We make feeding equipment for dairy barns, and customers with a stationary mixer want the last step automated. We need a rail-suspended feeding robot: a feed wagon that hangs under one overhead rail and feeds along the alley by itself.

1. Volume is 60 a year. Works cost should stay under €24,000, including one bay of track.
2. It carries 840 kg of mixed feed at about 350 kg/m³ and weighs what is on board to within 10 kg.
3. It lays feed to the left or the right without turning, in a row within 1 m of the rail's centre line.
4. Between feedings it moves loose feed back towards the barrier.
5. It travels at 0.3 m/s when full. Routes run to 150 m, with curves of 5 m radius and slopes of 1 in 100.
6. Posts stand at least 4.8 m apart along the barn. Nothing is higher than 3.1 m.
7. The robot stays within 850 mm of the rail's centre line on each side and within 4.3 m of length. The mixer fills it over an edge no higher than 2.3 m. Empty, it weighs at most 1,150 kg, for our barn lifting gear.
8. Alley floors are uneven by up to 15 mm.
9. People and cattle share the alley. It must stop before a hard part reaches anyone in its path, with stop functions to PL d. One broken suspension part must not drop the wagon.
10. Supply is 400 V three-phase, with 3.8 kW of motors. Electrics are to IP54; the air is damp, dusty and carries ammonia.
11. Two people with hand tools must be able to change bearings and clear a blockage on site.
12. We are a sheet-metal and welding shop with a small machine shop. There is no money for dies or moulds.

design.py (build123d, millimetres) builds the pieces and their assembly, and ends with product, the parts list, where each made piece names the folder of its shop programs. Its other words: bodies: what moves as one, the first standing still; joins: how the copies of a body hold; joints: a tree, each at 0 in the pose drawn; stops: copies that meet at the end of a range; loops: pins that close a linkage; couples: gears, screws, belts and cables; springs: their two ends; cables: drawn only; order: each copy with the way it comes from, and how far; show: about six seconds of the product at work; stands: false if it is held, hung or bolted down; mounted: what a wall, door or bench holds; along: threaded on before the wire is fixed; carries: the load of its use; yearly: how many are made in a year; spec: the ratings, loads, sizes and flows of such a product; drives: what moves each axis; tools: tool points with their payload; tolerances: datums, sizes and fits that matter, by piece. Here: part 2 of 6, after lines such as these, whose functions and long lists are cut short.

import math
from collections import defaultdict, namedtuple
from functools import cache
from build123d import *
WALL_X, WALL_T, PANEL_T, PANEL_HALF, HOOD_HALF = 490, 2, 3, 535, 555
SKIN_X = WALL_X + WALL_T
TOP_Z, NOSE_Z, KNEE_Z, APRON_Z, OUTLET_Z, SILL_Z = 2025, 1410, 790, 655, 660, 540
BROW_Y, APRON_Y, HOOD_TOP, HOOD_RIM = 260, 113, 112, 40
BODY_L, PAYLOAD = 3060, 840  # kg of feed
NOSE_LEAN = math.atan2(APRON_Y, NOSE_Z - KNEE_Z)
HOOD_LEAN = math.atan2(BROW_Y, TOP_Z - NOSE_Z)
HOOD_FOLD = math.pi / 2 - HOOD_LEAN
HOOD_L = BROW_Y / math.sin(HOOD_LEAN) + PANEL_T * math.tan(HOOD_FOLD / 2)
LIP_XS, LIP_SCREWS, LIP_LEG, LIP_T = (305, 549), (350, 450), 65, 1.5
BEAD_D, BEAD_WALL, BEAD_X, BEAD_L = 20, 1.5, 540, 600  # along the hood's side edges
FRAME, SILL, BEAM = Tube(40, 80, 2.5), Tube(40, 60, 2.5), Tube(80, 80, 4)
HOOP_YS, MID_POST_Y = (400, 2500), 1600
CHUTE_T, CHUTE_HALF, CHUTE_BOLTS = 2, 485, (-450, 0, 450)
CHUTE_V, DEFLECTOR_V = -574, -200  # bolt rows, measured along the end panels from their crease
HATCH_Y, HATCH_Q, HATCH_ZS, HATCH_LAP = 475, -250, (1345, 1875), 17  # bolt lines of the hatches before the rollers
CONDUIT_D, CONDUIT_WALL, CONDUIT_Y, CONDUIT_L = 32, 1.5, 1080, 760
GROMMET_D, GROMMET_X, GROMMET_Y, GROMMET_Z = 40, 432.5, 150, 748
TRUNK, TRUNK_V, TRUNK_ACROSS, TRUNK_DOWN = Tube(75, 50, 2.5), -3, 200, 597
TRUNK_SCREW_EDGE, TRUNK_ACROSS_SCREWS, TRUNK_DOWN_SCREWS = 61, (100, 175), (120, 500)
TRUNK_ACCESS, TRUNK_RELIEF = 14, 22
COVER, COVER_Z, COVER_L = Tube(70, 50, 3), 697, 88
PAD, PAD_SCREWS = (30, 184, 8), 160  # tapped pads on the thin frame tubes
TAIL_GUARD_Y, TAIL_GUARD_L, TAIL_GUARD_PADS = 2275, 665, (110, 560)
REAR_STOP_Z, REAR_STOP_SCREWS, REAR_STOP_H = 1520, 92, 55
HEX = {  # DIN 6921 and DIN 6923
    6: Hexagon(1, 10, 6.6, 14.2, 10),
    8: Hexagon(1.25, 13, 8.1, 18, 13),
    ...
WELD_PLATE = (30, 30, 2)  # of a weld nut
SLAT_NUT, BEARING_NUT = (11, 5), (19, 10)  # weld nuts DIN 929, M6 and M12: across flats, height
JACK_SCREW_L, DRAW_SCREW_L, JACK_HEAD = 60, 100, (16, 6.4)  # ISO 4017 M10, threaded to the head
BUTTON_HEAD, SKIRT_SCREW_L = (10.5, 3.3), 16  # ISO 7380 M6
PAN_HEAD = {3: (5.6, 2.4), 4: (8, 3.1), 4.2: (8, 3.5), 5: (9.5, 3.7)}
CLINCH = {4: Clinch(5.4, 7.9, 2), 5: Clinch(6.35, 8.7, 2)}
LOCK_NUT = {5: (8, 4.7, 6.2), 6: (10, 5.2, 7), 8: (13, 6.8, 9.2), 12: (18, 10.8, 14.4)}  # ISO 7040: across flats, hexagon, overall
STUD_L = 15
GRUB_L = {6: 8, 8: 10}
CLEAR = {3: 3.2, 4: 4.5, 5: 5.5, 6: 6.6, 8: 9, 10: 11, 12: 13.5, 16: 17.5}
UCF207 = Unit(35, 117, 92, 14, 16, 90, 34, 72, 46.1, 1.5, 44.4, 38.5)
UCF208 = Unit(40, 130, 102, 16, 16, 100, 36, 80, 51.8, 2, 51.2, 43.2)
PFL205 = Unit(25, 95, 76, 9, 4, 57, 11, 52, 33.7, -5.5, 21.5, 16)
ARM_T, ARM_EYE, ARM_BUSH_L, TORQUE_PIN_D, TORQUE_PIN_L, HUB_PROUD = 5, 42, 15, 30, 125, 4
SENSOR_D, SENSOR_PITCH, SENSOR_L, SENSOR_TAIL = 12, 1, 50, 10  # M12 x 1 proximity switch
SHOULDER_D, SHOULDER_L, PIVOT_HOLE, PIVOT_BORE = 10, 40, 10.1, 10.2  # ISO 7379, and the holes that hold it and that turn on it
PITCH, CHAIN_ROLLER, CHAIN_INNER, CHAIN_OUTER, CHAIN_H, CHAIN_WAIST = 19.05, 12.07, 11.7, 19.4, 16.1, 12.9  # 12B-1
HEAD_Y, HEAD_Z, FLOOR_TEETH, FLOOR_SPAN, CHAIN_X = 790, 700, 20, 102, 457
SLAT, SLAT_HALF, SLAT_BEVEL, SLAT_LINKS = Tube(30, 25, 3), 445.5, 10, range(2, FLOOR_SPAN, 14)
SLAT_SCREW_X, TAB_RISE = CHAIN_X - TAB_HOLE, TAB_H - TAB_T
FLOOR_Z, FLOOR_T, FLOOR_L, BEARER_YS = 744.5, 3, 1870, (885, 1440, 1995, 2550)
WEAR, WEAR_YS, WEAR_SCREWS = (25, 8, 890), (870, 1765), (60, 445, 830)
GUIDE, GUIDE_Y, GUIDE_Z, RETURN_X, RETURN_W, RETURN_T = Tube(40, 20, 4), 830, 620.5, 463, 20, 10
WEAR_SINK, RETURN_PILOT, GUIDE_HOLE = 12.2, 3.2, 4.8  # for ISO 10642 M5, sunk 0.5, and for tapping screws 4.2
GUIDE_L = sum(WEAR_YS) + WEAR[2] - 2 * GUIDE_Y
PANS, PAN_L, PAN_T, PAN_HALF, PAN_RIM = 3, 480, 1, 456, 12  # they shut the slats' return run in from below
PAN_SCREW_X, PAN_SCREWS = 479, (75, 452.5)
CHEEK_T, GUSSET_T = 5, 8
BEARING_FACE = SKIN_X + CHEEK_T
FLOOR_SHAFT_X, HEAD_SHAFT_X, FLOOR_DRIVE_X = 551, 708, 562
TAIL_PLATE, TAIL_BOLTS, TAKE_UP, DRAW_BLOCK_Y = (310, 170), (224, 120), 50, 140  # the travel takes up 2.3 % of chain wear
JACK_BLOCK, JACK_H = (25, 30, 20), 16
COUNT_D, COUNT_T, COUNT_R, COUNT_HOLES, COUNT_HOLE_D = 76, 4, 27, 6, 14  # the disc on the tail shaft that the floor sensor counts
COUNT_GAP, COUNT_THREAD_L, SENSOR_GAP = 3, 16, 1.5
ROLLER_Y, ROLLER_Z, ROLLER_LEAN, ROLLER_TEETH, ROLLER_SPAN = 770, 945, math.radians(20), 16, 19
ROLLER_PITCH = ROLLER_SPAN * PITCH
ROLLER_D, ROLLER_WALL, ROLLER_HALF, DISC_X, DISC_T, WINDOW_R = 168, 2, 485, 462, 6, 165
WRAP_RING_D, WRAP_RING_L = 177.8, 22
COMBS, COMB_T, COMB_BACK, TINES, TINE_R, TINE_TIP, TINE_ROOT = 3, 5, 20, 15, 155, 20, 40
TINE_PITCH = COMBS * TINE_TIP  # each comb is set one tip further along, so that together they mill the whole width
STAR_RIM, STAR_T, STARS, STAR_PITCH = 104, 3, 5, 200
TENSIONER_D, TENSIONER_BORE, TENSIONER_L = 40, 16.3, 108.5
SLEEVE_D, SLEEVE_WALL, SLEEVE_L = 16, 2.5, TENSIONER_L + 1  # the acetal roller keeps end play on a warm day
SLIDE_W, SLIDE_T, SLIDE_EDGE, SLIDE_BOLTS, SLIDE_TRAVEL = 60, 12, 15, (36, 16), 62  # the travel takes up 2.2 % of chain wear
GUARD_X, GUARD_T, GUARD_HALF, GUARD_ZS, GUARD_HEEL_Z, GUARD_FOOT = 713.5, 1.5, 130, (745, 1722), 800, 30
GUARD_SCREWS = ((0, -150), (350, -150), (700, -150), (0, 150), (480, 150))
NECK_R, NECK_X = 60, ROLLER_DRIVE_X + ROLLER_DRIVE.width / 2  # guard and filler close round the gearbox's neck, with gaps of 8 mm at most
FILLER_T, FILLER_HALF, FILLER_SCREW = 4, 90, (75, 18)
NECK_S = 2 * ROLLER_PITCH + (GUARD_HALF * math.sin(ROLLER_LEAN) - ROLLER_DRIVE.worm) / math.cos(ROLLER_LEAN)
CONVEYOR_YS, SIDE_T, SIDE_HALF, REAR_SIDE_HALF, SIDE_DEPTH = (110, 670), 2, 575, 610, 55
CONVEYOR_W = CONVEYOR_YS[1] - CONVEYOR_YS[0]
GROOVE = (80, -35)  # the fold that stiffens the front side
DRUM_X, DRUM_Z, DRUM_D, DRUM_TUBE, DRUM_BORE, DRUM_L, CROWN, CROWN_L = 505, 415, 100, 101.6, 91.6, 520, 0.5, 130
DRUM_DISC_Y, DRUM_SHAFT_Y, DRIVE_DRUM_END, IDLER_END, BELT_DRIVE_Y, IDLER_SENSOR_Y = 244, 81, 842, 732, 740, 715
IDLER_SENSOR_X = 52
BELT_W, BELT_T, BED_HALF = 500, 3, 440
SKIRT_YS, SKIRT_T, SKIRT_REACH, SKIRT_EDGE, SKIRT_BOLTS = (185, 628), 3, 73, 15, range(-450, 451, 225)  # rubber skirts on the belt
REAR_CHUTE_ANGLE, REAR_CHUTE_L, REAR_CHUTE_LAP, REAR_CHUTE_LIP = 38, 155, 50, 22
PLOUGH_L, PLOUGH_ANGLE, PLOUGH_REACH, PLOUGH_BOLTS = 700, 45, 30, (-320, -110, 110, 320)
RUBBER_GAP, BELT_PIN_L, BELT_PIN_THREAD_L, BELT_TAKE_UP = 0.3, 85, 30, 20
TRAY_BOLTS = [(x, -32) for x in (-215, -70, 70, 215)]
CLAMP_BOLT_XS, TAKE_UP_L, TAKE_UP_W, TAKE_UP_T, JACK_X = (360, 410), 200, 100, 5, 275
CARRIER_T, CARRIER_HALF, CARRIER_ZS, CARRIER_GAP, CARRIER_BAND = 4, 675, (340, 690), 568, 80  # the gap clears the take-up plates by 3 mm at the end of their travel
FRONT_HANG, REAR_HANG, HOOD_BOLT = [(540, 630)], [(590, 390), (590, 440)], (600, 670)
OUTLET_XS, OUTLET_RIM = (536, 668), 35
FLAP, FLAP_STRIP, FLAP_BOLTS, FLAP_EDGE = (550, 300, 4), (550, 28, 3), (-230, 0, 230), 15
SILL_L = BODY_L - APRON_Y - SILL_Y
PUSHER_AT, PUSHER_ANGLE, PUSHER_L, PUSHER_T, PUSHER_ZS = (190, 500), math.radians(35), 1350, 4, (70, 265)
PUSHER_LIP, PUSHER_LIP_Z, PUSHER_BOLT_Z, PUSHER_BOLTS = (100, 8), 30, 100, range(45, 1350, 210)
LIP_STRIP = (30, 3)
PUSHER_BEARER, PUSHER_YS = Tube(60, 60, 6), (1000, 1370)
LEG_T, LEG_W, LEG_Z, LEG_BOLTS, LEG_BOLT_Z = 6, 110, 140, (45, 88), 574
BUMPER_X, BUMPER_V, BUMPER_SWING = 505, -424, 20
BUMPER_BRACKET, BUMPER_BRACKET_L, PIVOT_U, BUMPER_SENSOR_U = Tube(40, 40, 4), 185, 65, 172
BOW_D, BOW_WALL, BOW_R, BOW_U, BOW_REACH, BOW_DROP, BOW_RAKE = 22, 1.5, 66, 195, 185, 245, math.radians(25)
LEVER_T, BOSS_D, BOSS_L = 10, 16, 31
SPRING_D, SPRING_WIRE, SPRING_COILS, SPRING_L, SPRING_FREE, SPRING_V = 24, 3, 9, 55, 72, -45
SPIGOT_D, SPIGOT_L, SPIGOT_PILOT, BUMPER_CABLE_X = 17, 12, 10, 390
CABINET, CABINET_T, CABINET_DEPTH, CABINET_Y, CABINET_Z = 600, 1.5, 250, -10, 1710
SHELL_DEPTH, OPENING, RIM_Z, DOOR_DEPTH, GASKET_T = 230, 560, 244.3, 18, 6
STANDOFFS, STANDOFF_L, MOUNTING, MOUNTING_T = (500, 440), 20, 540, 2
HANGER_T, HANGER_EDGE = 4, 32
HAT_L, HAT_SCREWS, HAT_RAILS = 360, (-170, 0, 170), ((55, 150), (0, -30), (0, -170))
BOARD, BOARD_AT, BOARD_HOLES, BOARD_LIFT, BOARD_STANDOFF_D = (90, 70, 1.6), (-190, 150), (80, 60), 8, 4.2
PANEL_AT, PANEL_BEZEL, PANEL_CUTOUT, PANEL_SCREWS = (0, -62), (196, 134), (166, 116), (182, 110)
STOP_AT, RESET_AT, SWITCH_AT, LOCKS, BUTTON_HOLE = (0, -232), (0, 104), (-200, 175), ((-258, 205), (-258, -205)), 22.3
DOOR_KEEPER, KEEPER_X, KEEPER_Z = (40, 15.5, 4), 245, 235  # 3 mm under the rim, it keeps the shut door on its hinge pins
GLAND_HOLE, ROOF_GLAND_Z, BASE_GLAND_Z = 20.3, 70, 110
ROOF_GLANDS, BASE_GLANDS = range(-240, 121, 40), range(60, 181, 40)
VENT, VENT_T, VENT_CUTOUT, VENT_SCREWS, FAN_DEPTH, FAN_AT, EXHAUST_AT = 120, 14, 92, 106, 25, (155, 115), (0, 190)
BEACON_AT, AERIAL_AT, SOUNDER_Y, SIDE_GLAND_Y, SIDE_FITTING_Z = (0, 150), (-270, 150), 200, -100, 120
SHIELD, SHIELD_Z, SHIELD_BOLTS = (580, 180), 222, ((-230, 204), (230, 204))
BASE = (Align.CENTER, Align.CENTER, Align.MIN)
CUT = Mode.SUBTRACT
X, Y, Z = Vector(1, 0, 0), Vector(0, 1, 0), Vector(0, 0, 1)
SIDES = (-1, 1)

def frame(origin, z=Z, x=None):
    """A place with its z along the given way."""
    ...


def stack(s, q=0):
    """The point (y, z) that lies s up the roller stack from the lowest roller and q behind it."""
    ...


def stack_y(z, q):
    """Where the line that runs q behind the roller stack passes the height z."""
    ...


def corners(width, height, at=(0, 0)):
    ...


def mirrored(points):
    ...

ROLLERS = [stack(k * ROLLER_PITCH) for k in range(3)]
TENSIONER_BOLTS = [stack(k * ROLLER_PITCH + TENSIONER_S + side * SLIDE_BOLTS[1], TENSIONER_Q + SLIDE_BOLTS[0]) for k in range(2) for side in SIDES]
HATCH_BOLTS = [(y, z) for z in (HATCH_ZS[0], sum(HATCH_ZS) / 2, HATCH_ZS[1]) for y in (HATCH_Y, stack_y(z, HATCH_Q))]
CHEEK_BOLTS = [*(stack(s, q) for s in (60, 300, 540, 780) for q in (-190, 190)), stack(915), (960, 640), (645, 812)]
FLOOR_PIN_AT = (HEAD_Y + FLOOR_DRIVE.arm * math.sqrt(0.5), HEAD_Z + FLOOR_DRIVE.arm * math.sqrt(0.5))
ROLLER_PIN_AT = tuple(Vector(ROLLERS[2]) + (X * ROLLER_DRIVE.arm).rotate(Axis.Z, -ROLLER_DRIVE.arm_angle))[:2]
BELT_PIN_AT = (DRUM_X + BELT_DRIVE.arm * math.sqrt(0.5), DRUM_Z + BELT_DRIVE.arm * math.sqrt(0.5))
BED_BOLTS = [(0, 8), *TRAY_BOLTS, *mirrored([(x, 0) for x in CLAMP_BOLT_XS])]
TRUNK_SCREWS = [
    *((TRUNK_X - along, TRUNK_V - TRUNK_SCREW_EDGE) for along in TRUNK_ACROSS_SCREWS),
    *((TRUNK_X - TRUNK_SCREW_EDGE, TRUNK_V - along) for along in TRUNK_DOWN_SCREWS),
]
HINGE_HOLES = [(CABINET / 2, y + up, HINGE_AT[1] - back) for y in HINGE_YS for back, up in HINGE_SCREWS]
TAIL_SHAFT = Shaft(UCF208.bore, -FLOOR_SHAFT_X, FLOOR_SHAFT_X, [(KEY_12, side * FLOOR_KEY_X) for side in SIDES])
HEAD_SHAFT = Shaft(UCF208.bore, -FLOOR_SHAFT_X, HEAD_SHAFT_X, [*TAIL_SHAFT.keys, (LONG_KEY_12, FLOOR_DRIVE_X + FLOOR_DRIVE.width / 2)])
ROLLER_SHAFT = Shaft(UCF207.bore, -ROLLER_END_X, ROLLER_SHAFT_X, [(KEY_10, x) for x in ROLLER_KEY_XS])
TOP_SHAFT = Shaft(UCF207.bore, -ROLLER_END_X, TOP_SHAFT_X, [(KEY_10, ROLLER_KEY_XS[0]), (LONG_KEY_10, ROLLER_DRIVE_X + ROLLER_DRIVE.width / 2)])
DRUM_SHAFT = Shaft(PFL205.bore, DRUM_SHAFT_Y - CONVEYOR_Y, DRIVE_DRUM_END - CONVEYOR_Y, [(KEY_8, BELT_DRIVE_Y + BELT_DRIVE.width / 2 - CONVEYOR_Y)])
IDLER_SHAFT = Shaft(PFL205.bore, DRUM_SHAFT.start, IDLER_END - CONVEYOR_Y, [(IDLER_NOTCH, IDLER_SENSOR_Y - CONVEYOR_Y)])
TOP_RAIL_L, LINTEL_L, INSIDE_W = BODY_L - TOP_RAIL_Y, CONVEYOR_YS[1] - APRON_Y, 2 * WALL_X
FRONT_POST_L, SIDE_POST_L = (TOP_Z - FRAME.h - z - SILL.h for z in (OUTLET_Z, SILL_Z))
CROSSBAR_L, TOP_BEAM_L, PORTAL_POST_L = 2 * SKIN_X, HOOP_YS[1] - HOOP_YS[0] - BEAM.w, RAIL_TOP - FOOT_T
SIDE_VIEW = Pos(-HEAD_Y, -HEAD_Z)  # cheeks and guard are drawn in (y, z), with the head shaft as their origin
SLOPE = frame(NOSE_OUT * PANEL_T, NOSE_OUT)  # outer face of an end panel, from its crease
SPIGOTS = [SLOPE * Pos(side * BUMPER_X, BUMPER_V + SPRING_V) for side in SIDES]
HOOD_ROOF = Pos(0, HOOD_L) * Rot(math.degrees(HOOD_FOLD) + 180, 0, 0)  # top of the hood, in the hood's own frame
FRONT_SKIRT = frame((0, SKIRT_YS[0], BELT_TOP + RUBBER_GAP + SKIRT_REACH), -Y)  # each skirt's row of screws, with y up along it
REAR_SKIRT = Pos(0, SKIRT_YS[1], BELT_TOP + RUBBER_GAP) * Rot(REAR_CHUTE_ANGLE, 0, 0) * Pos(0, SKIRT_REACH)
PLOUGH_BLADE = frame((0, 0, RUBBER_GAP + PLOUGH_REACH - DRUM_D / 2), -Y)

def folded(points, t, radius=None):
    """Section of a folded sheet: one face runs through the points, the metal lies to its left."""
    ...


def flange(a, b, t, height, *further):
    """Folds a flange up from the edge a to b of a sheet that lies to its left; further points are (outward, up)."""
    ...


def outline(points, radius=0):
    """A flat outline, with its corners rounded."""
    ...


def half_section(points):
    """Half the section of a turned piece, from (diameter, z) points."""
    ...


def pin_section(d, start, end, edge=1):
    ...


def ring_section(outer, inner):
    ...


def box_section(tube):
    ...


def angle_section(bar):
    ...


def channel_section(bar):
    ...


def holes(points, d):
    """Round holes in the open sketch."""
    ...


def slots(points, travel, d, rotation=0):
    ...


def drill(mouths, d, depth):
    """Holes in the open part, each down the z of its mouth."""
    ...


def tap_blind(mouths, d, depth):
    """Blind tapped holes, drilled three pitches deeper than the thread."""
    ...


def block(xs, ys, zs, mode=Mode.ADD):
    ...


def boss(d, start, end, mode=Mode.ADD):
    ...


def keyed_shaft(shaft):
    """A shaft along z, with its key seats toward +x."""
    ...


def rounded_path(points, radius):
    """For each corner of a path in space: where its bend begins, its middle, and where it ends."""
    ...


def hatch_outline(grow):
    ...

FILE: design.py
def make_hatch_cover():  # unbolted, it lets the rollers be cleared from the alley
    with BuildPart() as cover:
        with BuildSketch(Pos(-HATCH_Y, -HATCH_ZS[0])):
            add(hatch_outline(HATCH_LAP))
            holes(HATCH_BOLTS, CLEAR[8])
        extrude(amount=WALL_T)
    return cover.part


def make_nose_panel():
    with BuildPart() as panel:
        extrude(Plane.YZ * folded([(APRON_Y, APRON_Z - NOSE_Z), (APRON_Y, KNEE_Z - NOSE_Z), (0, 0)], PANEL_T), PANEL_HALF, both=True)
        drill([SLOPE * Pos(x, CHUTE_V) for x in CHUTE_BOLTS], CLEAR[8], PANEL_T)
        drill(SPIGOTS, SPIGOT_PILOT + 0.4, PANEL_T)
        drill([SLOPE * Pos(p) for p in TRUNK_SCREWS], 5, PANEL_T)
        drill([frame((GROMMET_X, APRON_Y, GROMMET_Z - NOSE_Z), Y)], GROMMET_D, PANEL_T)
    return panel.part


def make_rear_panel():
    top = TOP_Z - NOSE_Z
    with BuildPart() as panel:
        section = folded([(APRON_Y, SILL_Z - NOSE_Z), (APRON_Y, KNEE_Z - NOSE_Z), (0, 0), (0, top), (-HOOD_RIM, top)], PANEL_T)
        extrude(Plane.YZ * section, PANEL_HALF, both=True)
        drill([SLOPE * Pos(x, DEFLECTOR_V) for x in CHUTE_BOLTS], CLEAR[8], PANEL_T)
        drill(SPIGOTS, SPIGOT_PILOT + 0.4, PANEL_T)
        drill([frame((side * (BEARING_FACE + JACK_H), APRON_Y, HEAD_Z - NOSE_Z), Y) for side in SIDES], CLEAR[10], PANEL_T)
        drill([frame((side * REAR_STOP_SCREWS / 2, 0, REAR_STOP_Z - NOSE_Z), Y) for side in SIDES], 5, PANEL_T)
    return panel.part


def hood_point(along):
    """A point on the hood's top, so far behind the brow, in the hood's section."""
    return HOOD_L + along * math.cos(HOOD_FOLD), along * math.sin(HOOD_FOLD)


def make_hood():
    half = HOOD_HALF - 2 * PANEL_T
    with BuildPart() as hood:
        extrude(Plane.YZ * folded([(0, 0), (HOOD_L, 0), hood_point(HOOD_TOP)], PANEL_T), half - 0.5, both=True)
        flange((half, 0), (half, HOOD_L - 20), PANEL_T, HOOD_RIM)
        flange((-half, HOOD_L - 20), (-half, 0), PANEL_T, HOOD_RIM)
        drill([HOOD_ROOF * Pos(x, -LIP_LEG / 2) for x in LIP_SCREWS], 5, PANEL_T)
    return hood.part


def make_hood_bead():
    with BuildPart() as bead:
        extrude(ring_section(BEAD_D, BEAD_D - 2 * BEAD_WALL), BEAD_L)
    return bead.part


def make_filling_lip():
    with BuildPart() as lip:
        section = folded([hood_point(LIP_LEG), (HOOD_L, 0), (HOOD_L - LIP_LEG, 0)], LIP_T, 2 * PANEL_T)
        extrude(Plane.YZ.offset(LIP_XS[0]) * section, LIP_XS[1] - LIP_XS[0])
        drill([HOOD_ROOF * Pos(x, -LIP_LEG / 2, LIP_T) for x in LIP_SCREWS], CLEAR[5], LIP_T)
    return lip.part


def make_top_baffle():  # keeps feed from falling past the rollers
    with BuildPart() as baffle:
        section = folded([(0, -145), (0, 0), (HOOP_YS[0] - ROLLERS[2][0], 0)], WALL_T)
        extrude(Plane.YZ * section, WALL_X, both=True)
    return baffle.part


def inner_sheet(row, *further):
    """A sheet that is bolted inside an end panel and folds away from it."""
    on_panel = [(-v * math.sin(NOSE_LEAN), v * math.cos(NOSE_LEAN)) for v in (row + 30, row - 30)]
    with BuildPart() as sheet:
        extrude(Plane.YZ * folded([*on_panel, *further], CHUTE_T), CHUTE_HALF, both=True)
        drill([SLOPE * Pos(x, row, -PANEL_T) for x in CHUTE_BOLTS], CLEAR[8], CHUTE_T)
    return sheet.part


def make_front_chute():
    row = FRONT_SKIRT.position.Z - NOSE_Z
    with BuildPart() as chute:
        add(inner_sheet(CHUTE_V, (SKIRT_YS[0], -640), (SKIRT_YS[0], row - 2 * SKIRT_EDGE)))
        drill([frame((x, SKIRT_YS[0], row), -Y) for x in SKIRT_BOLTS], CLEAR[6], CHUTE_T)
    return chute.part


def make_tail_deflector():
    return inner_sheet(DEFLECTOR_V, (BODY_L - HEAD_Y - FLOOR_L + 20, -610))


def make_top_rail():
    with BuildPart() as tube:
        extrude(box_section(FRAME), TOP_RAIL_L)
    return tube.part


def make_rail_cap():
    with BuildPart() as cap:
        with BuildSketch():
            RectangleRounded(FRAME.w - 2, FRAME.h - 2, 4)
        extrude(amount=WALL_T)
    return cap.part


def make_screw_pad():
    with BuildPart() as pad:
        with BuildSketch():
            RectangleRounded(*PAD[:2], 4)
            holes([(0, side * PAD_SCREWS / 2) for side in SIDES], 5)
        extrude(amount=PAD[2])
    return pad.part


def make_tail_guard():  # keeps hands from where the chains run on to the tail sprockets
    with BuildPart() as guard:
        with BuildSketch():
            RectangleRounded(2 * (SKIN_X + SILL.w), TAIL_GUARD_L, 6, align=(Align.CENTER, Align.MIN))
            Rectangle(INSIDE_W - 8, 6, align=(Align.CENTER, Align.MAX))
            holes([p for y in TAIL_GUARD_PADS for p in corners(2 * SKIN_X + SILL.w, PAD_SCREWS, (0, y))], CLEAR[6])
        extrude(amount=GUARD_T)
        flange((4 - WALL_X, -6), (WALL_X - 4, -6), GUARD_T, 70)
    return guard.part


def make_return_pan():  # keeps hands from the slats where they pass the bearers
    start, end = 2 * PAN_T + 0.5, PAN_L - 2 * PAN_T - 0.5
    with BuildPart() as pan:
        with BuildSketch():
            with Locations((0, PAN_L / 2)):
                Rectangle(2 * PAN_HALF, end - start)
            with Locations(*[(0, y) for y in PAN_SCREWS]):
                RectangleRounded(2 * PAN_SCREW_X + 12, 30, 4)
            holes(mirrored([(PAN_SCREW_X, y) for y in PAN_SCREWS]), CLEAR[6])
        extrude(amount=PAN_T)
        flange((-PAN_HALF, start), (PAN_HALF, start), PAN_T, PAN_RIM)
        flange((PAN_HALF, end), (-PAN_HALF, end), PAN_T, PAN_RIM)
    return pan.part


def make_front_post():
    with BuildPart() as tube:
        extrude(box_section(FRAME), FRONT_POST_L)
    return tube.part


def make_side_post():
    with BuildPart() as tube:
        extrude(box_section(FRAME), SIDE_POST_L)
    return tube.part


def make_sill():
    with BuildPart() as tube:
        extrude(box_section(SILL), SILL_L)
    return tube.part


def make_lintel():
    with BuildPart() as tube:
        extrude(box_section(SILL), LINTEL_L)
    return tube.part


def make_crossbar():
    with BuildPart() as tube:
        extrude(box_section(BEAM), CROSSBAR_L)
    return tube.part


def make_top_beam():
    with BuildPart() as tube:
        extrude(box_section(BEAM), TOP_BEAM_L)
    return tube.part


def make_floor_bearer():
    with BuildPart() as tube:
        extrude(box_section(SILL), INSIDE_W)
    return tube.part


def make_conduit():
    with BuildPart() as tube:
        extrude(ring_section(CONDUIT_D, CONDUIT_D - 2 * CONDUIT_WALL), CONDUIT_L)
    return tube.part


def make_cable_cover():
    with BuildPart() as cover:
        extrude(channel_section(COVER), COVER_L)
    return cover.part


def trunking(length, screws, hand):
    """Trunking along z from the tip of its mitre, with its back toward -y."""
    with BuildPart() as trunk:
        extrude(box_section(TRUNK), length)
        split(bisect_by=Plane((0, 0, TRUNK.w / 2), z_dir=(hand, 0, 1)))
        across = hand * (TRUNK.w / 2 - TRUNK_SCREW_EDGE)
        drill([frame((across, -TRUNK.h / 2, z), -Y) for z in screws], CLEAR[5], TRUNK.wall)
        drill([frame((across, TRUNK.h / 2, z), Y) for z in screws], TRUNK_ACCESS, TRUNK.wall)  # for screw and driver
    return trunk.part


def make_cross_trunking():
    return trunking(TRUNK_ACROSS, TRUNK_ACROSS_SCREWS, -1)


def make_down_trunking():
    with BuildPart() as trunk:
        add(trunking(TRUNK_DOWN, TRUNK_DOWN_SCREWS, 1))
        drill([frame((CHUTE_BOLTS[2] - GROMMET_X, -TRUNK.h / 2, TRUNK_V - CHUTE_V), -Y)], TRUNK_RELIEF, TRUNK.wall)  # clears a bolt's head
    return trunk.part


# ---------------------------------------------------------------- floor conveyor and rollers


def make_floor():
    with BuildPart() as floor:
        with BuildSketch():
            Rectangle(INSIDE_W, FLOOR_L, align=(Align.CENTER, Align.MIN))
            with Locations(*mirrored([(CHAIN_X, 0)])):
                RectangleRounded(CHAIN_OUTER + 2, 116, 4, mode=CUT)  # room for the sprockets
            with Locations(*mirrored([(WALL_X, UCF208.bolts / 2)])):
                RectangleRounded(2 * BEARING_NUT[1], 26, 2, mode=CUT)  # room for a nut of the head bearing
            holes(mirrored([(CHAIN_X, y + along - HEAD_Y) for y in WEAR_YS for along in WEAR_SCREWS]), CLEAR[6])
        extrude(amount=-FLOOR_T)
    return floor.part


def make_wear_strip():
    with BuildPart() as strip:
        Box(*WEAR, align=BASE)
        with Locations(*[frame((0, WEAR[1] / 2, z), Y) for z in WEAR_SCREWS]):
            CounterSinkHole(CLEAR[5] / 2, WEAR_SINK / 2, counter_sink_angle=90)
    return strip.part


def make_return_strip():
    with BuildPart() as strip:
        Box(RETURN_W, RETURN_T, WEAR[2], align=BASE)
        drill([frame((0, RETURN_T / 2, z), Y) for z in WEAR_SCREWS], RETURN_PILOT, RETURN_T)
    return strip.part


def make_return_guide():
    with BuildPart() as guide:
        extrude(angle_section(GUIDE), GUIDE_L)
        drill([frame((WALL_X - RETURN_X, 0, y + z - GUIDE_Y), -Y) for y in WEAR_YS for z in WEAR_SCREWS], GUIDE_HOLE, GUIDE.wall)
        screws = {k * PAN_L + y for k in range(PANS) for y in PAN_SCREWS}
        screws |= {GUIDE_L - z for z in screws}  # it serves on either side
        drill([frame((WALL_X - PAN_SCREW_X, 0, z), -Y) for z in screws], 5, GUIDE.wall)
    return guide.part


def make_slat():
    with BuildPart() as slat:
        extrude(channel_section(SLAT), SLAT_HALF, both=True)
        for side in SIDES:  # the legs clear the wear strips
            split(bisect_by=Plane(Z * side * SLAT_HALF, z_dir=(Z * -side).rotate(Axis.X, -side * SLAT_BEVEL)))
        drill([frame((0, 0, side * SLAT_SCREW_X), -Y) for side in SIDES], CLEAR[6], SLAT.wall)
    return slat.part


def make_head_shaft():
    return keyed_shaft(HEAD_SHAFT)


def make_tail_shaft():
    with BuildPart() as shaft:
        add(keyed_shaft(TAIL_SHAFT))
        tap_blind([Pos(0, 0, TAIL_SHAFT.end)], 8, COUNT_THREAD_L)
    return shaft.part


def make_pulse_disc():
    with BuildPart() as disc:
        with BuildSketch():
            add(ring_section(COUNT_D, CLEAR[8]))
            with PolarLocations(COUNT_R, COUNT_HOLES):
                Circle(COUNT_HOLE_D / 2, mode=CUT)
        extrude(amount=COUNT_T)
    return disc.part


def make_pulse_bracket():
    """Stands under two bolts of the tail bearing, so it goes with the take-up; it covers the disc and carries the sensor."""
    bolt, leg = UCF208.bolts * math.sqrt(0.5), UCF208.hub / 2 + 2
    roof = FLOOR_SHAFT_X + COUNT_T + COUNT_GAP - BEARING_FACE - UCF208.flange
    half = [(leg, roof), (leg, 0), (bolt + 14, 0)]
    plan = [(leg + 10, COUNT_D / 2), (bolt + 14, 12), (bolt + 14, -12), (leg + 10, -COUNT_D / 2)]
    with BuildPart() as bracket:
        extrude(Plane.XZ * folded([*((-x, z) for x, z in half[::-1]), *half], PANEL_T), COUNT_D / 2, both=True)
        extrude(outline([*plan, *((-x, y) for x, y in plan[::-1])]), roof + PANEL_T, mode=Mode.INTERSECT)
        drill([Pos(side * bolt, 0, PANEL_T) for side in SIDES], CLEAR[12], PANEL_T)
        drill([Pos(0, 0, roof + PANEL_T)], HEX[8].flange + 2, PANEL_T)
        drill([Pos(COUNT_R, 0, roof + PANEL_T)], SENSOR_D, PANEL_T)
    return bracket.part


def make_cheek():
    top, half, low = 2 * ROLLER_PITCH + 215, 215, HEAD_Z - 90
    rear = [(990, low), stack(75, half), stack(top - 90, half), stack(top, 100)]
    front = [stack(top, -100), stack(top - 90, -half), stack(-110, -half), (HEAD_Y - 90, 725), (HEAD_Y - 90, low)]
    with BuildPart() as cheek:
        with BuildSketch(SIDE_VIEW):
            add(outline(rear + front, 20))
            for unit, centre in [(UCF208, (HEAD_Y, HEAD_Z)), *((UCF207, p) for p in ROLLERS)]:
                holes([centre], unit.bore + 15)
                holes(corners(unit.bolts, unit.bolts, centre), CLEAR[12])
            holes(CHEEK_BOLTS, CLEAR[8])
            holes([FLOOR_PIN_AT, ROLLER_PIN_AT], TORQUE_PIN_D + 0.3)
            holes(TENSIONER_BOLTS, CLEAR[10])
            holes([stack(*p) for p in GUARD_SCREWS], 5)
        extrude(amount=CHEEK_T)
    return cheek.part


def make_wrap_ring():  # laps the roller's end and keeps twine from its bearing
    with BuildPart() as ring:
        extrude(ring_section(WRAP_RING_D, WRAP_RING_D - 2 * ROLLER_WALL), WRAP_RING_L)
    return ring.part


def make_tail_plate():
    with BuildPart() as plate:
        with BuildSketch():
            RectangleRounded(*TAIL_PLATE, 8)
            holes([(0, 0)], UCF208.bore + 15)
            holes(corners(UCF208.bolts, UCF208.bolts), CLEAR[12])
            slots(corners(*TAIL_BOLTS), TAKE_UP, CLEAR[10])
        extrude(amount=CHEEK_T)
    return plate.part


def make_jack_block():
    with BuildPart() as jack:
        Box(*JACK_BLOCK, align=(Align.CENTER, Align.MIN, Align.MAX))
        drill([Pos(0, JACK_H)], 10, JACK_BLOCK[2])
    return jack.part


def make_draw_block():
    return make_jack_block()


def make_roller_shaft():
    return keyed_shaft(ROLLER_SHAFT)


def make_top_roller_shaft():
    return keyed_shaft(TOP_SHAFT)


def make_roller_tube():
    with BuildPart() as tube:
        extrude(ring_section(ROLLER_D, ROLLER_D - 2 * ROLLER_WALL), ROLLER_HALF, both=True)
    return tube.part


def end_disc(bore, shaft):
    with BuildPart() as disc:
        with BuildSketch():
            add(ring_section(bore - 0.3, shaft + 0.3))
            holes([((bore + shaft) / 4, 0)], 7)  # vents the tube while it is welded
        extrude(amount=DISC_T)
    return disc.part


def make_roller_disc():
    return end_disc(ROLLER_D - 2 * ROLLER_WALL, UCF207.bore)


def make_roller_comb():
    """Drawn with the roller's axis as its x."""
    root = ROLLER_D / 2 + COMB_BACK
    with BuildPart() as comb:
        with BuildSketch():
            with Locations((0, root)):
                Rectangle((TINES - 1) * TINE_PITCH + TINE_ROOT, COMB_BACK, align=(Align.CENTER, Align.MAX))
            with GridLocations(TINE_PITCH, 0, TINES, 1):
                Polygon((-TINE_ROOT / 2, root), (TINE_ROOT / 2, root), (TINE_TIP / 2, TINE_R), (-TINE_TIP / 2, TINE_R), align=None)
        extrude(amount=COMB_T / 2, both=True)
    return comb.part


def make_roller_star():
    """A third of a star: it is laid on the tube between two combs, and braces them."""
    with BuildPart() as star:
        with BuildSketch() as flat:
            Circle(STAR_RIM)
            Polygon((80, -14), (TINE_R, 0), (TINE_R - 1, 6), (80, 42), align=None)
            holes([(0, 0)], ROLLER_D)
            with PolarLocations(STAR_RIM, COMBS, 180 / COMBS):
                Rectangle(STAR_RIM, COMB_T, mode=CUT)
        extrude(flat.faces().sort_by(Axis.X)[-1], STAR_T / 2, both=True)
    return star.part


def make_tensioner_slide():
    behind_roller, apart = SLIDE_BOLTS
    with BuildPart() as slide:
        with BuildSketch():
            with Locations((-SLIDE_EDGE, 0)):
                RectangleRounded(behind_roller + SLIDE_TRAVEL + 2 * SLIDE_EDGE, SLIDE_W, 8, align=(Align.MIN, Align.CENTER))
            holes([(0, 0)], 10)
            slots([(behind_roller + SLIDE_TRAVEL / 2, side * apart) for side in SIDES], SLIDE_TRAVEL, CLEAR[10])
        extrude(amount=SLIDE_T)
    return slide.part


def make_chain_tensioner():
    with BuildPart() as slipper:
        revolve(pin_section(TENSIONER_D, 0, TENSIONER_L))
        boss(TENSIONER_BORE, 0, TENSIONER_L, CUT)
    return slipper.part


def make_tensioner_sleeve():
    with BuildPart() as sleeve:
        extrude(ring_section(SLEEVE_D, SLEEVE_D - 2 * SLEEVE_WALL), SLEEVE_L)
    return sleeve.part


def guard_corner(z, side):
    """The guard's front (-1) or rear (1) edge at height z, from the head shaft."""
    return Vector(stack_y(z, side * GUARD_HALF) - HEAD_Y, z - HEAD_Z)


def make_chain_guard():
    """The cover with its front and top walls; the guard's back, welded on, gives the other two."""
    (low, high), depth = GUARD_ZS, GUARD_X - BEARING_FACE - GUARD_T
    with BuildPart() as guard:
        with BuildSketch():
            Polygon(guard_corner(low, -1), guard_corner(GUARD_HEEL_Z, 1), guard_corner(high, 1), guard_corner(high, -1), align=None)
        extrude(amount=GUARD_T)
        flange(guard_corner(high - 3, -1), guard_corner(low + 3, -1), GUARD_T, depth, (GUARD_FOOT, depth))
        flange(guard_corner(high, 1) - X * 3, guard_corner(high, -1) + X * 3, GUARD_T, depth)
        drill([SIDE_VIEW * Pos(*stack(s, q), depth + GUARD_T) for s, q in GUARD_SCREWS if q < 0], CLEAR[6], GUARD_T)
    return guard.part


def make_guard_back():  # rear and bottom wall; the slot passes over the gearbox's neck
    edges = ((GUARD_ZS[1], GUARD_HALF), (GUARD_HEEL_Z, GUARD_HALF), (GUARD_ZS[0], -GUARD_HALF))
    top, heel, toe = ((NECK_S - (z - stack(0, q)[1]) / math.cos(ROLLER_LEAN), q - GUARD_HALF) for z, q in edges)
    foot = NECK_R + 5
    with BuildPart() as back:
        extrude(Plane.XZ.offset(-2 * GUARD_T) * folded([top, heel, toe], GUARD_T), GUARD_X - BEARING_FACE - 2 * GUARD_T, dir=Y)
        extrude(Plane.YZ.offset(foot) * folded([(0, GUARD_FOOT), (0, 0), (3 * GUARD_T, 0)], GUARD_T), heel[0] - 5 - foot, dir=X)
        with BuildSketch():
            SlotCenterToCenter(2 * (NECK_X - BEARING_FACE), 2 * NECK_R, rotation=90)
        extrude(amount=GUARD_T, mode=CUT)
        drill([frame((NECK_S - s, GUARD_T, q - GUARD_HALF), Y) for s, q in GUARD_SCREWS if q > 0], CLEAR[6], GUARD_T)
        drill([Pos(*point, GUARD_T) for point in mirrored([FILLER_SCREW])], CLEAR[6], GUARD_T)
    return back.part


def make_guard_filler():  # shuts the guard's slot between cheek and gearbox
    high = NECK_X - BEARING_FACE
    with BuildPart() as filler:
        with BuildSketch() as flat:
            Rectangle(2 * FILLER_HALF, high, align=(Align.CENTER, Align.MIN))
            fillet(flat.vertices().group_by(Axis.Y)[-1], 10)
            holes([(0, high)], 2 * NECK_R)
            holes(mirrored([FILLER_SCREW]), 5)
        extrude(amount=-FILLER_T)
    return filler.part


# ---------------------------------------------------------------- cross conveyor


def make_carrier():
    low, high = CARRIER_ZS
    with BuildPart() as carrier:
        with BuildSketch(Pos(0, -DRUM_Z)) as flat:
            with Locations((0, low)):
                Rectangle(2 * CARRIER_HALF, high - low, align=(Align.CENTER, Align.MIN))
                fillet(flat.vertices().group_by(Axis.Y)[0], 70)
                RectangleRounded(2 * CARRIER_GAP, 2 * (high - low - CARRIER_BAND), 4, mode=CUT)
            holes(mirrored([*FRONT_HANG, HOOD_BOLT]), CLEAR[8])
        extrude(amount=CARRIER_T)
    return carrier.part


def make_outlet_cheek():
    (low, high), step = CARRIER_ZS, DRUM_Z + SIDE_DEPTH + 10
    with BuildPart() as cheek:
        with BuildSketch(Pos(0, -DRUM_Z)) as flat:
            ear = [(SKIN_X + SILL.w, high), (SKIN_X + SILL.w, OUTLET_Z + SILL.h), (SKIN_X, OUTLET_Z + SILL.h)]  # shuts the lintel
            Polygon((SKIN_X, step), (CARRIER_GAP, step), (CARRIER_GAP, low), (CARRIER_HALF, low), (CARRIER_HALF, high), *ear, align=None)
            fillet(flat.vertices().sort_by_distance((CARRIER_HALF, low))[0], 70)
            holes([*REAR_HANG, HOOD_BOLT], CLEAR[8])
            slots([BELT_PIN_AT], BELT_TAKE_UP, CLEAR[12])  # the torque pin follows the driven drum when the belt is tracked
        extrude(amount=CARRIER_T / 2, both=True)
    return cheek.part


def make_belt_torque_pin():
    with BuildPart() as pin:
        revolve(pin_section(TORQUE_PIN_D, 0, BELT_PIN_L))
        tap_blind([frame((0, 0, 0), -Z)], 12, BELT_PIN_THREAD_L)
    return pin.part


def conveyor_side(upper, half, hang):
    with BuildPart() as side:
        extrude(Plane.YZ * folded([*upper, (-SIDE_DEPTH, 0)], SIDE_T), half, both=True)
        drill([*BED_BOLTS, *mirrored([(x, z - DRUM_Z) for x, z in hang])], CLEAR[8], SIDE_T)
        with BuildSketch(), Locations(*mirrored([(DRUM_X, 0)])):
            SlotCenterToCenter(58, 60)
        extrude(amount=-SIDE_T, mode=CUT)
    return side.part


def make_conveyor_front():
    with BuildPart() as side:
        add(conveyor_side([(APRON_Z - DRUM_Z - 5, 0), (100, 0), GROOVE, (SIDE_DEPTH, 0)], SIDE_HALF, FRONT_HANG))
        drill([Pos(x, 165) for x in CLAMP_BOLT_XS], CLEAR[8], SIDE_T)  # spare holes
    return side.part


def make_conveyor_rear():  # its flange carries the rear skirt and chute
    row = frame((0, CONVEYOR_YS[1], DRUM_Z), Y, -X).inverse() * REAR_SKIRT
    _, up, out = (row * Pos(0, SKIRT_EDGE, -SIDE_T)).position
    with BuildPart() as side:
        add(conveyor_side([(up, out), (up - out * math.tan(math.radians(REAR_CHUTE_ANGLE)), 0)], REAR_SIDE_HALF, REAR_HANG))
        for xs in ((-REAR_SIDE_HALF, 2 - WALL_X), (WALL_X - 2, REAR_SIDE_HALF)):
            block(xs, (TAKE_UP_W / 2, 200), (-50, 100), CUT)
        drill([row * Pos(x, 0) for x in SKIRT_BOLTS], CLEAR[6], SIDE_T)
    return side.part


def make_rear_chute():  # reaches under the floor's head as far as the first return pan
    lip = Vector(REAR_CHUTE_L, 0) + (X * REAR_CHUTE_LIP).rotate(Axis.Z, -REAR_CHUTE_ANGLE)
    with BuildPart() as chute:
        extrude(Plane.YZ * folded([(-REAR_CHUTE_LAP, 0), (REAR_CHUTE_L, 0), lip], CHUTE_T), CHUTE_HALF, both=True)
        drill([Pos(x, 0, CHUTE_T) for x in SKIRT_BOLTS], CLEAR[6], CHUTE_T)
    return chute.part


def screwed_strip(length, reach, screws, t):
    """A strip along x, from just above its row of screws to reach below it."""
    with BuildPart() as strip:
        block((-length / 2, length / 2), (-reach, SKIRT_EDGE), (0, t))
        drill([Pos(x, 0, t) for x in screws], CLEAR[6], t)
    return strip.part


def make_belt_skirt():
    return screwed_strip(2 * CHUTE_HALF, SKIRT_REACH, SKIRT_BOLTS, SKIRT_T)


def make_skirt_strip():
    return screwed_strip(2 * CHUTE_HALF, 3 * SKIRT_EDGE, SKIRT_BOLTS, SIDE_T)

def make_belt_plough():  # stands aslant in the belt's loop, and sweeps the lower run before it reaches a drum
    top, row = DRUM_D / 2 - 0.5 - SIDE_T, PLOUGH_BLADE.position.Z
    with BuildPart() as plough:
        extrude(Plane.YZ * folded([(20, top), (0, top), (0, row - SKIRT_EDGE)], SIDE_T), PLOUGH_L / 2, both=True)
        drill([PLOUGH_BLADE * Pos(x, 0) for x in PLOUGH_BOLTS], CLEAR[6], SIDE_T)
    return plough.part


def make_plough_blade():
    return screwed_strip(PLOUGH_L, PLOUGH_REACH, PLOUGH_BOLTS, SKIRT_T)


def make_plough_strip():
    return screwed_strip(PLOUGH_L, SKIRT_EDGE, PLOUGH_BOLTS, SIDE_T)


def make_slider_bed():
    half, top = CONVEYOR_W / 2 - SIDE_T, DRUM_D / 2 - 0.5
    with BuildPart() as bed:
        extrude(Plane.YZ * folded([(half, -46), (half, top), (-half, top), (-half, -46)], SIDE_T), BED_HALF, both=True)
        drill([frame((x, side * half, z), Y * side) for side in SIDES for x, z in BED_BOLTS], CLEAR[8], SIDE_T)
    return bed.part


def make_belt_tray():
    half = CONVEYOR_W / 2 + SIDE_T
    edge = [(390, -112), (390, -98), (450, -58), (255, -58), (255, -20)]
    with BuildPart() as tray:
        extrude(Plane.YZ * folded([(-half, -20), (-half, -110), (half, -110), (half, -20)], SIDE_T), DRUM_X, both=True)
        extrude(Plane.XZ * outline([*edge, *((-x, z) for x, z in edge[::-1])]), half, both=True, mode=Mode.INTERSECT)
        drill([frame((x, side * half, z), Y * side) for side in SIDES for x, z in [*TRAY_BOLTS, (0, -68)]], CLEAR[8], SIDE_T)
    return tray.part


def make_take_up_plate():
    with BuildPart() as plate:
        extrude(Plane.XZ * folded([(-TAKE_UP_L, 30), (-TAKE_UP_L, 0), (0, 0)], TAKE_UP_T), TAKE_UP_W / 2, both=True)
        boss(TAKE_UP_W, 0, TAKE_UP_T)
        boss(PFL205.hub + 1, 0, TAKE_UP_T, CUT)
        drill([(side * PFL205.bolts / 2, 0, TAKE_UP_T) for side in SIDES], CLEAR[8], TAKE_UP_T)
        with BuildSketch(), Locations(*[(x - DRUM_X, 0) for x in CLAMP_BOLT_XS]):
            SlotCenterToCenter(BELT_TAKE_UP, CLEAR[8])
        extrude(amount=TAKE_UP_T, mode=CUT)
    return plate.part


def make_drum_shell():
    half, end = DRUM_L / 2, DRUM_D - 2 * CROWN
    with BuildPart() as shell:
        revolve(half_section([(DRUM_BORE, -half), (end, -half), (DRUM_D, CROWN_L - half), (DRUM_D, half - CROWN_L), (end, half), (DRUM_BORE, half)]))
    return shell.part


def make_drum_disc():
    return end_disc(DRUM_BORE, PFL205.bore)


def make_drum_shaft():
    return keyed_shaft(DRUM_SHAFT)


def make_idler_shaft():
    return keyed_shaft(IDLER_SHAFT)


def make_sensor_bracket():  # lies under the idler bearing's bolts, so it goes with the shaft that it reads
    height = IDLER_SENSOR_Y - CONVEYOR_YS[1] - TAKE_UP_T - PFL205.flange
    back = -IDLER_SENSOR_X - PANEL_T
    with BuildPart() as bracket:
        extrude(Plane.XZ * folded([(back, height + 16), (back, 0), (PFL205.side / 2 + 2, 0)], PANEL_T), PFL205.hub / 2 + 9, both=True)
        boss(PFL205.hub + 2, 0, PANEL_T, CUT)
        drill([Pos(side * PFL205.bolts / 2, 0, PANEL_T) for side in SIDES], CLEAR[8], PANEL_T)
        drill([frame((-IDLER_SENSOR_X, 0, height), X)], SENSOR_D, PANEL_T)
    return bracket.part


def make_outlet_hood():
    reach, half, drop = OUTLET_XS[1] - OUTLET_XS[0] - 2 * SIDE_T, CONVEYOR_W / 2 - 2 * SIDE_T, CARRIER_ZS[1] - HOOD_BOLT[1]
    with BuildPart() as hood:
        block((0, reach), (-half, half), (0, SIDE_T))
        flange((0, -half), (reach - 2, -half), SIDE_T, OUTLET_RIM)
        flange((reach, 2 - half), (reach, half - 2), SIDE_T, OUTLET_RIM)
        flange((reach - 2, half), (0, half), SIDE_T, OUTLET_RIM)
        drill([frame((HOOD_BOLT[0] - OUTLET_XS[0], side * CONVEYOR_W / 2, drop), Y * side) for side in SIDES], CLEAR[8], SIDE_T)
        drill([frame((reach + 2 * SIDE_T, y, drop), X) for y in FLAP_BOLTS], CLEAR[8], SIDE_T)
    return hood.part


def make_outlet_flap():
    with BuildPart() as flap:
        with BuildSketch():
            with Locations((0, FLAP_EDGE)):
                RectangleRounded(*FLAP[:2], 8, align=(Align.CENTER, Align.MAX))
            holes([(x, 0) for x in FLAP_BOLTS], CLEAR[8])
        extrude(amount=FLAP[2])
    return flap.part


def make_flap_strip():
    with BuildPart() as strip:
        with BuildSketch():
            RectangleRounded(*FLAP_STRIP[:2], 4)
            holes([(x, 0) for x in FLAP_BOLTS], CLEAR[8])
        extrude(amount=FLAP_STRIP[2])
    return strip.part


# ---------------------------------------------------------------- feed pusher and bumpers


def pusher_x(y):
    """Where the blade's back crosses the line y."""
    return PUSHER_AT[0] - (y - PUSHER_AT[1]) * math.tan(PUSHER_ANGLE)


def make_pusher_blade():
    low, high = PUSHER_ZS
    with BuildPart() as blade:
        extrude(Plane.YZ * folded([(0, low), (0, high), (28, high + 28)], PUSHER_T), PUSHER_L)
        drill([frame((x, 0, PUSHER_BOLT_Z), Y) for x in PUSHER_BOLTS], CLEAR[8], PUSHER_T)
    return blade.part


def make_pusher_lip():
    with BuildPart() as lip:
        with BuildSketch():
            Rectangle(PUSHER_L, PUSHER_LIP[0], align=Align.MIN)
            holes([(x, PUSHER_BOLT_Z - PUSHER_LIP_Z) for x in PUSHER_BOLTS], CLEAR[8])
        extrude(amount=-PUSHER_LIP[1])
    return lip.part


def make_lip_strip():
    with BuildPart() as strip:
        with BuildSketch():
            RectangleRounded(PUSHER_L, LIP_STRIP[0], 4, align=(Align.MIN, Align.CENTER))
            holes([(x, 0) for x in PUSHER_BOLTS], CLEAR[8])
        extrude(amount=LIP_STRIP[1])
    return strip.part


def make_pusher_leg():
    wing = (-80 * math.sin(PUSHER_ANGLE), 80 * math.cos(PUSHER_ANGLE))
    with BuildPart() as leg:
        extrude(folded([wing, (0, 0), (LEG_W, 0)], LEG_T, 8), SILL_Z + PUSHER_BEARER.h - LEG_Z)
        drill([frame((x, 0, LEG_BOLT_Z - LEG_Z), -Y) for x in LEG_BOLTS], CLEAR[10] + 1, LEG_T)
    return leg.part


def make_pusher_bearer():
    with BuildPart() as bearer:
        extrude(angle_section(PUSHER_BEARER), WALL_X, both=True)
        drill([frame((LEG_BOLT_Z - SILL_Z, 0, pusher_x(y) + x), -Y) for y in PUSHER_YS for x in LEG_BOLTS], CLEAR[10], PUSHER_BEARER.wall)
    return bearer.part


def bow_corners():
    """The bow's centre line in the frame of its end panel; its legs rake outward."""
    down = Vector(0, -math.cos(NOSE_LEAN + BOW_RAKE), math.sin(NOSE_LEAN + BOW_RAKE)) * BOW_DROP
    leg = [Z * BOW_U, Z * (BOW_U + BOW_REACH), Z * (BOW_U + BOW_REACH) + down]
    return [*(p - X * BUMPER_X for p in leg), *(p + X * BUMPER_X for p in leg[::-1])]


def make_bumper_bow():
    points = bow_corners()
    with BuildPart() as bow:
        with BuildLine() as path:
            last = points[0]
            for bend in rounded_path(points, BOW_R):
                Line(last, bend[0])
                ThreePointArc(*bend)
                last = bend[2]
            Line(last, points[-1])
        sweep(Pos(points[0]) * ring_section(BOW_D, BOW_D - 2 * BOW_WALL), path.wire())
    return bow.part


def make_bumper_lever():
    """Drawn in (u, v): a tang in the bow, a spigot in the spring, and a pad and a tail that stop on the bracket."""
    roof, swing, tail = BUMPER_BRACKET.h / 2 - BUMPER_BRACKET.wall, math.radians(BUMPER_SWING), 40
    heel = (roof - tail * math.sin(swing)) / math.cos(swing)
    spigot = [(SPRING_L, SPRING_V + 7), (SPRING_L - SPIGOT_L, SPRING_V + 7), (SPRING_L - SPIGOT_L, SPRING_V - 7), (SPRING_L, SPRING_V - 7)]
    arm = [(SPRING_L - 8, -16), (SPRING_L, -24), *spigot, (SPRING_L, SPRING_V - 15), (SPRING_L + 16, SPRING_V - 15), (PIVOT_U + 25, -17)]
    tang = [(BOW_U, -14), (BOW_U, -7.9), (BOW_U + 40, -7.9), (BOW_U + 40, 7.9), (BOW_U, 7.9), (BOW_U, 12)]
    vane = [(BUMPER_SENSOR_U + 12, 5), (BUMPER_SENSOR_U - 14, 5)]  # leaves the switch after 3 degrees
    pad = [(PIVOT_U + 31, roof), (PIVOT_U + 21, roof), (PIVOT_U + 16, 14.5), (PIVOT_U - 4, 14.5)]
    with BuildPart() as lever:
        with BuildSketch():
            Polygon((PIVOT_U - tail, heel), (PIVOT_U - tail, -10), *arm, *tang, *vane, *pad, align=None)
            holes([(PIVOT_U, 0)], BOSS_D + 0.3)
        extrude(amount=LEVER_T / 2, both=True)
    return lever.part


def make_bumper_boss():
    with BuildPart() as hub:
        revolve(pin_section(BOSS_D, -BOSS_L / 2, BOSS_L / 2, 0.5))
        boss(PIVOT_BORE, -BOSS_L / 2, BOSS_L / 2, CUT)
    return hub.part


def make_bumper_bracket():
    with BuildPart() as bracket:
        extrude(channel_section(BUMPER_BRACKET), BUMPER_BRACKET_L)
        drill([frame((BUMPER_BRACKET.w / 2, BUMPER_BRACKET.h / 2, PIVOT_U), X)], PIVOT_HOLE, BUMPER_BRACKET.w)
        drill([frame((BUMPER_BRACKET.w / 2, BUMPER_BRACKET.h / 2, BUMPER_SENSOR_U), X)], SENSOR_D, BUMPER_BRACKET.w)
    return bracket.part


def make_bumper_spring():
    with BuildPart() as spring:
        extrude(ring_section(SPRING_D, SPRING_D - 2 * SPRING_WIRE), SPRING_L)
    return spring.part


def make_spring_spigot():
    with BuildPart() as spigot:
        revolve(half_section([(0, 0), (SPIGOT_D, 0), (SPIGOT_D, SPIGOT_L - 1), (SPIGOT_D - 2, SPIGOT_L), (0, SPIGOT_L)]))
        revolve(pin_section(SPIGOT_PILOT, -PANEL_T, 1, 0.5))
    return spigot.part


# ---------------------------------------------------------------- cabinet


def make_cabinet_hanger():
    outward = Vector(0, -math.cos(HOOD_LEAN), math.sin(HOOD_LEAN))
    with BuildPart() as hanger:
        extrude(folded([(-HANGER_EDGE, 280), (-HANGER_EDGE, 0), (20, 0)], HANGER_T), STANDOFFS[1] / 2 + 25, both=True)
        split(bisect_by=Plane(Vector(0, -CABINET_Y, NOSE_Z - CABINET_Z) + outward * PANEL_T, z_dir=outward))
        drill([frame((0, 0, side * STANDOFFS[1] / 2), -Y) for side in SIDES], CLEAR[8], HANGER_T)
    return hanger.part


def vent_opening(at):  # cut-out and screw holes for an air filter
    with BuildSketch() as opening:
        with Locations(at):
            RectangleRounded(VENT_CUTOUT, VENT_CUTOUT, 2)
        with Locations(*corners(VENT_SCREWS, VENT_SCREWS, at)):
            Circle(CLEAR[4] / 2)
    return opening.sketch


def make_cabinet_shell():
    half = CABINET / 2
    wall = [(half, 0), (half, SHELL_DEPTH), (OPENING / 2, SHELL_DEPTH), (OPENING / 2, RIM_Z)]
    with BuildPart() as shell:
        extrude(Plane.XZ * folded([*((-x, z) for x, z in wall[::-1]), *wall], CABINET_T), half - CABINET_T, both=True)
        for ys in ((-half, 2 - OPENING / 2), (OPENING / 2 - 2, half)):
            block((-OPENING / 2 - 3, OPENING / 2 + 3), ys, (SHELL_DEPTH - 5, RIM_Z), CUT)  # the rim ends at the opening
        drill([Pos(*p, CABINET_T) for p in corners(*STANDOFFS)], CLEAR[8], CABINET_T)
        drill([frame((-half, y, SIDE_FITTING_Z), -X) for y in (SOUNDER_Y, SIDE_GLAND_Y)], GLAND_HOLE, CABINET_T)
        drill([frame(p, X) for p in HINGE_HOLES], CLINCH[5].hole, CABINET_T)
        extrude(vent_opening(EXHAUST_AT), CABINET_T, mode=CUT)
    return shell.part


def cabinet_end(glands):
    """Roof or base, drawn in (x, depth) with its outer face on z = 0."""
    edge, lip = SHELL_DEPTH - 2 * CABINET_T, (CABINET - OPENING) / 2
    with BuildPart() as end:
        with BuildSketch():
            Rectangle(CABINET, edge - 0.5, align=(Align.CENTER, Align.MIN))
            holes(glands, GLAND_HOLE)
        extrude(amount=CABINET_T)
        flange((OPENING / 2 + 2.5, edge), (-OPENING / 2 - 2.5, edge), CABINET_T, lip, (RIM_Z - SHELL_DEPTH, lip))
    return end.part


def make_cabinet_roof():
    return cabinet_end([*((x, ROOF_GLAND_Z) for x in ROOF_GLANDS), BEACON_AT, AERIAL_AT])


def make_cabinet_base():
    with BuildPart() as base:
        add(cabinet_end([(-x, BASE_GLAND_Z) for x in BASE_GLANDS]))
        drill([Pos(*p, CABINET_T) for p in SHIELD_BOLTS], CLEAR[8], CABINET_T)
        extrude(vent_opening(FAN_AT), CABINET_T, mode=CUT)
    return base.part


def make_cabinet_door():
    half = CABINET / 2 - 2 * CABINET_T
    with BuildPart() as door:
        with BuildSketch(frame((0, 0, CABINET_T), -Z)):  # as seen from outside
            Rectangle(2 * half, 2 * half)
            with Locations(PANEL_AT):
                RectangleRounded(*PANEL_CUTOUT, 2, mode=CUT)
            holes([STOP_AT, RESET_AT, SWITCH_AT], BUTTON_HOLE)
            holes(LOCKS, GLAND_HOLE)
            holes(corners(*PANEL_SCREWS, PANEL_AT), CLEAR[4])
        extrude(amount=CABINET_T)
        for turn in range(0, 360, 90):
            flange(*(Vector(half, side * (half - 1)).rotate(Axis.Z, turn) for side in SIDES), CABINET_T, DOOR_DEPTH)
    return door.part


def make_door_keeper():
    with BuildPart() as keeper:
        Box(*DOOR_KEEPER, align=(Align.CENTER, Align.MIN, Align.MIN))
    return keeper.part


def make_door_gasket():
    with BuildPart() as gasket:
        with BuildSketch():
            RectangleRounded(OPENING + 12, OPENING + 12, 6)
            RectangleRounded(OPENING - 12, OPENING - 12, 3, mode=CUT)
        extrude(amount=-GASKET_T)
    return gasket.part


def make_cable_shield():
    half, height = SHIELD[0] / 2 - 2 * CABINET_T, SHIELD[1]
    with BuildPart() as shield:
        with BuildSketch() as flat:
            with Locations((0, 2 * CABINET_T)):
                Rectangle(2 * half, height - 2 * CABINET_T, align=(Align.CENTER, Align.MIN))
            fillet(flat.vertices().group_by(Axis.Y)[-1], 20)
        extrude(amount=CABINET_T)
        flange((2 - half, 2 * CABINET_T), (half - 2, 2 * CABINET_T), CABINET_T, 34)
        flange((half, 5), (half, height - 22), CABINET_T, 110)
        flange((-half, height - 22), (-half, 5), CABINET_T, 110)
        drill([frame((x, 0, SHIELD_Z - z), -Y) for x, z in SHIELD_BOLTS], CLEAR[8], CABINET_T)
    return shield.part


def make_mounting_plate():
    with BuildPart() as plate:
        with BuildSketch():
            RectangleRounded(MOUNTING, MOUNTING, 8)
            holes(corners(*STANDOFFS), CLEAR[8])
            holes([(x + along, y) for x, y in HAT_RAILS for along in HAT_SCREWS], CLINCH[4].hole)
            holes(corners(*BOARD_HOLES, BOARD_AT), BOARD_STANDOFF_D)  # for self-clinching standoffs M3
        extrude(amount=-MOUNTING_T)
    return plate.part


def make_weighing_board():
    with BuildPart() as board:
        with BuildSketch():
            Rectangle(*BOARD[:2])
            holes(corners(*BOARD_HOLES), CLEAR[3])
        extrude(amount=BOARD[2])
    return board.part


# ---------------------------------------------------------------- bought: fasteners


def hexagon(flats, start, end, mode=Mode.ADD):
    """A hexagon in the open part, with its top corners taken off."""
    with BuildPart(mode=Mode.PRIVATE) as bar:
        with BuildSketch(Plane.XY.offset(start)):
            RegularPolygon(flats / 2, 6, major_radius=False)
        extrude(amount=end - start)
        if mode == Mode.ADD:
            revolve(half_section([(0, start), (1.2 * flats, start), (1.2 * flats, end - 0.07 * flats), (0.95 * flats, end), (0, end)]), mode=Mode.INTERSECT)
    add(bar.part, mode=mode)


def flanged_hexagon(d, flats, height):
    across, edge = HEX[d].flange, 0.15 * d
    hexagon(flats, 0, height)
    revolve(half_section([(0, 0), (across, 0), (across, edge), (flats - 1, edge + 0.22 * (across - flats)), (0, edge + 0.22 * (across - flats))]))


def make_flange_bolt(d, length):
    with BuildPart() as bolt:
        flanged_hexagon(d, HEX[d].flats, HEX[d].head)
        revolve(pin_section(d, -length, 2, 0.7 * HEX[d].pitch))
    return bolt.part


def make_jack_screw(length):
    with BuildPart() as screw:
        hexagon(JACK_HEAD[0], 0, JACK_HEAD[1])
        revolve(pin_section(10, -length, 2, 0.6))
    return screw.part


def make_skirt_screw():
    across, height = BUTTON_HEAD
    with BuildPart() as screw:
        boss(across, 0, height)
        fillet(screw.edges().sort_by(Axis.Z)[-1], 0.8 * height)
        revolve(pin_section(6, -SKIRT_SCREW_L, 1, 0.6))
        hexagon(4, height - 2, height, CUT)
    return screw.part


def make_eye_bolt():  # DIN 580 M8
    with BuildPart() as bolt:
        revolve(pin_section(8, -13, 2, 0.8))
        boss(20, 0, 6)
        with Locations(frame((0, 0, 18), X + Y, Z)):
            Torus(14, 4)
    return bolt.part


def make_flange_nut(d):
    with BuildPart() as nut:
        flanged_hexagon(d, HEX[d].nut_flats, d)
        boss(d, 0, d, CUT)
    return nut.part


def make_plain_nut(d, flats, height):
    with BuildPart() as nut:
        hexagon(flats, 0, height)
        boss(d, 0, height, CUT)
    return nut.part


def make_weld_nut(d):
    with BuildPart() as nut:
        Box(*WELD_PLATE, align=BASE)
        hexagon(HEX[d].nut_flats, 0, d - 1)
        boss(d, 0, d, CUT)
    return nut.part


def make_clinch_nut(d):
    hole, body, height = CLINCH[d]
    with BuildPart() as nut:
        revolve(half_section([(d, -0.9), (hole, -0.9), (hole, 0), (body, 0), (body, height), (d, height)]))
    return nut.part


def make_clinch_stud():
    with BuildPart() as stud:
        boss(5, 0, STUD_L)  # its head lies sunk in the sheet
    return stud.part


def make_lock_nut(d):
    flats, hexagon_h, height = LOCK_NUT[d]
    with BuildPart() as nut:
        hexagon(flats, 0, hexagon_h)
        revolve(pin_section(0.94 * flats, 1, height, 0.07 * flats))
        boss(d, 0, height, CUT)
    return nut.part


def make_grub_screw(d):
    with BuildPart() as screw:
        revolve(pin_section(d, -GRUB_L[d], 0, 0.6))
        hexagon(d / 2, -0.4 * GRUB_L[d], 0, CUT)
    return screw.part


def make_pan_screw(d, length, point=0.5):
    across, height = PAN_HEAD[d]
    with BuildPart() as screw:
        revolve(half_section([(0, -length), (d - point, -length), (d, point - length), (d, 0), (across, 0), (across, height), (0, height)]))
        fillet(screw.edges().filter_by(GeomType.CIRCLE).sort_by(Axis.Z)[-1], 0.55 * height)
        with Locations(*[Pos(0, 0, height) * Rot(0, 0, turn) for turn in (0, 90)]):
            Box(d, d / 5, height, mode=CUT)
    return screw.part
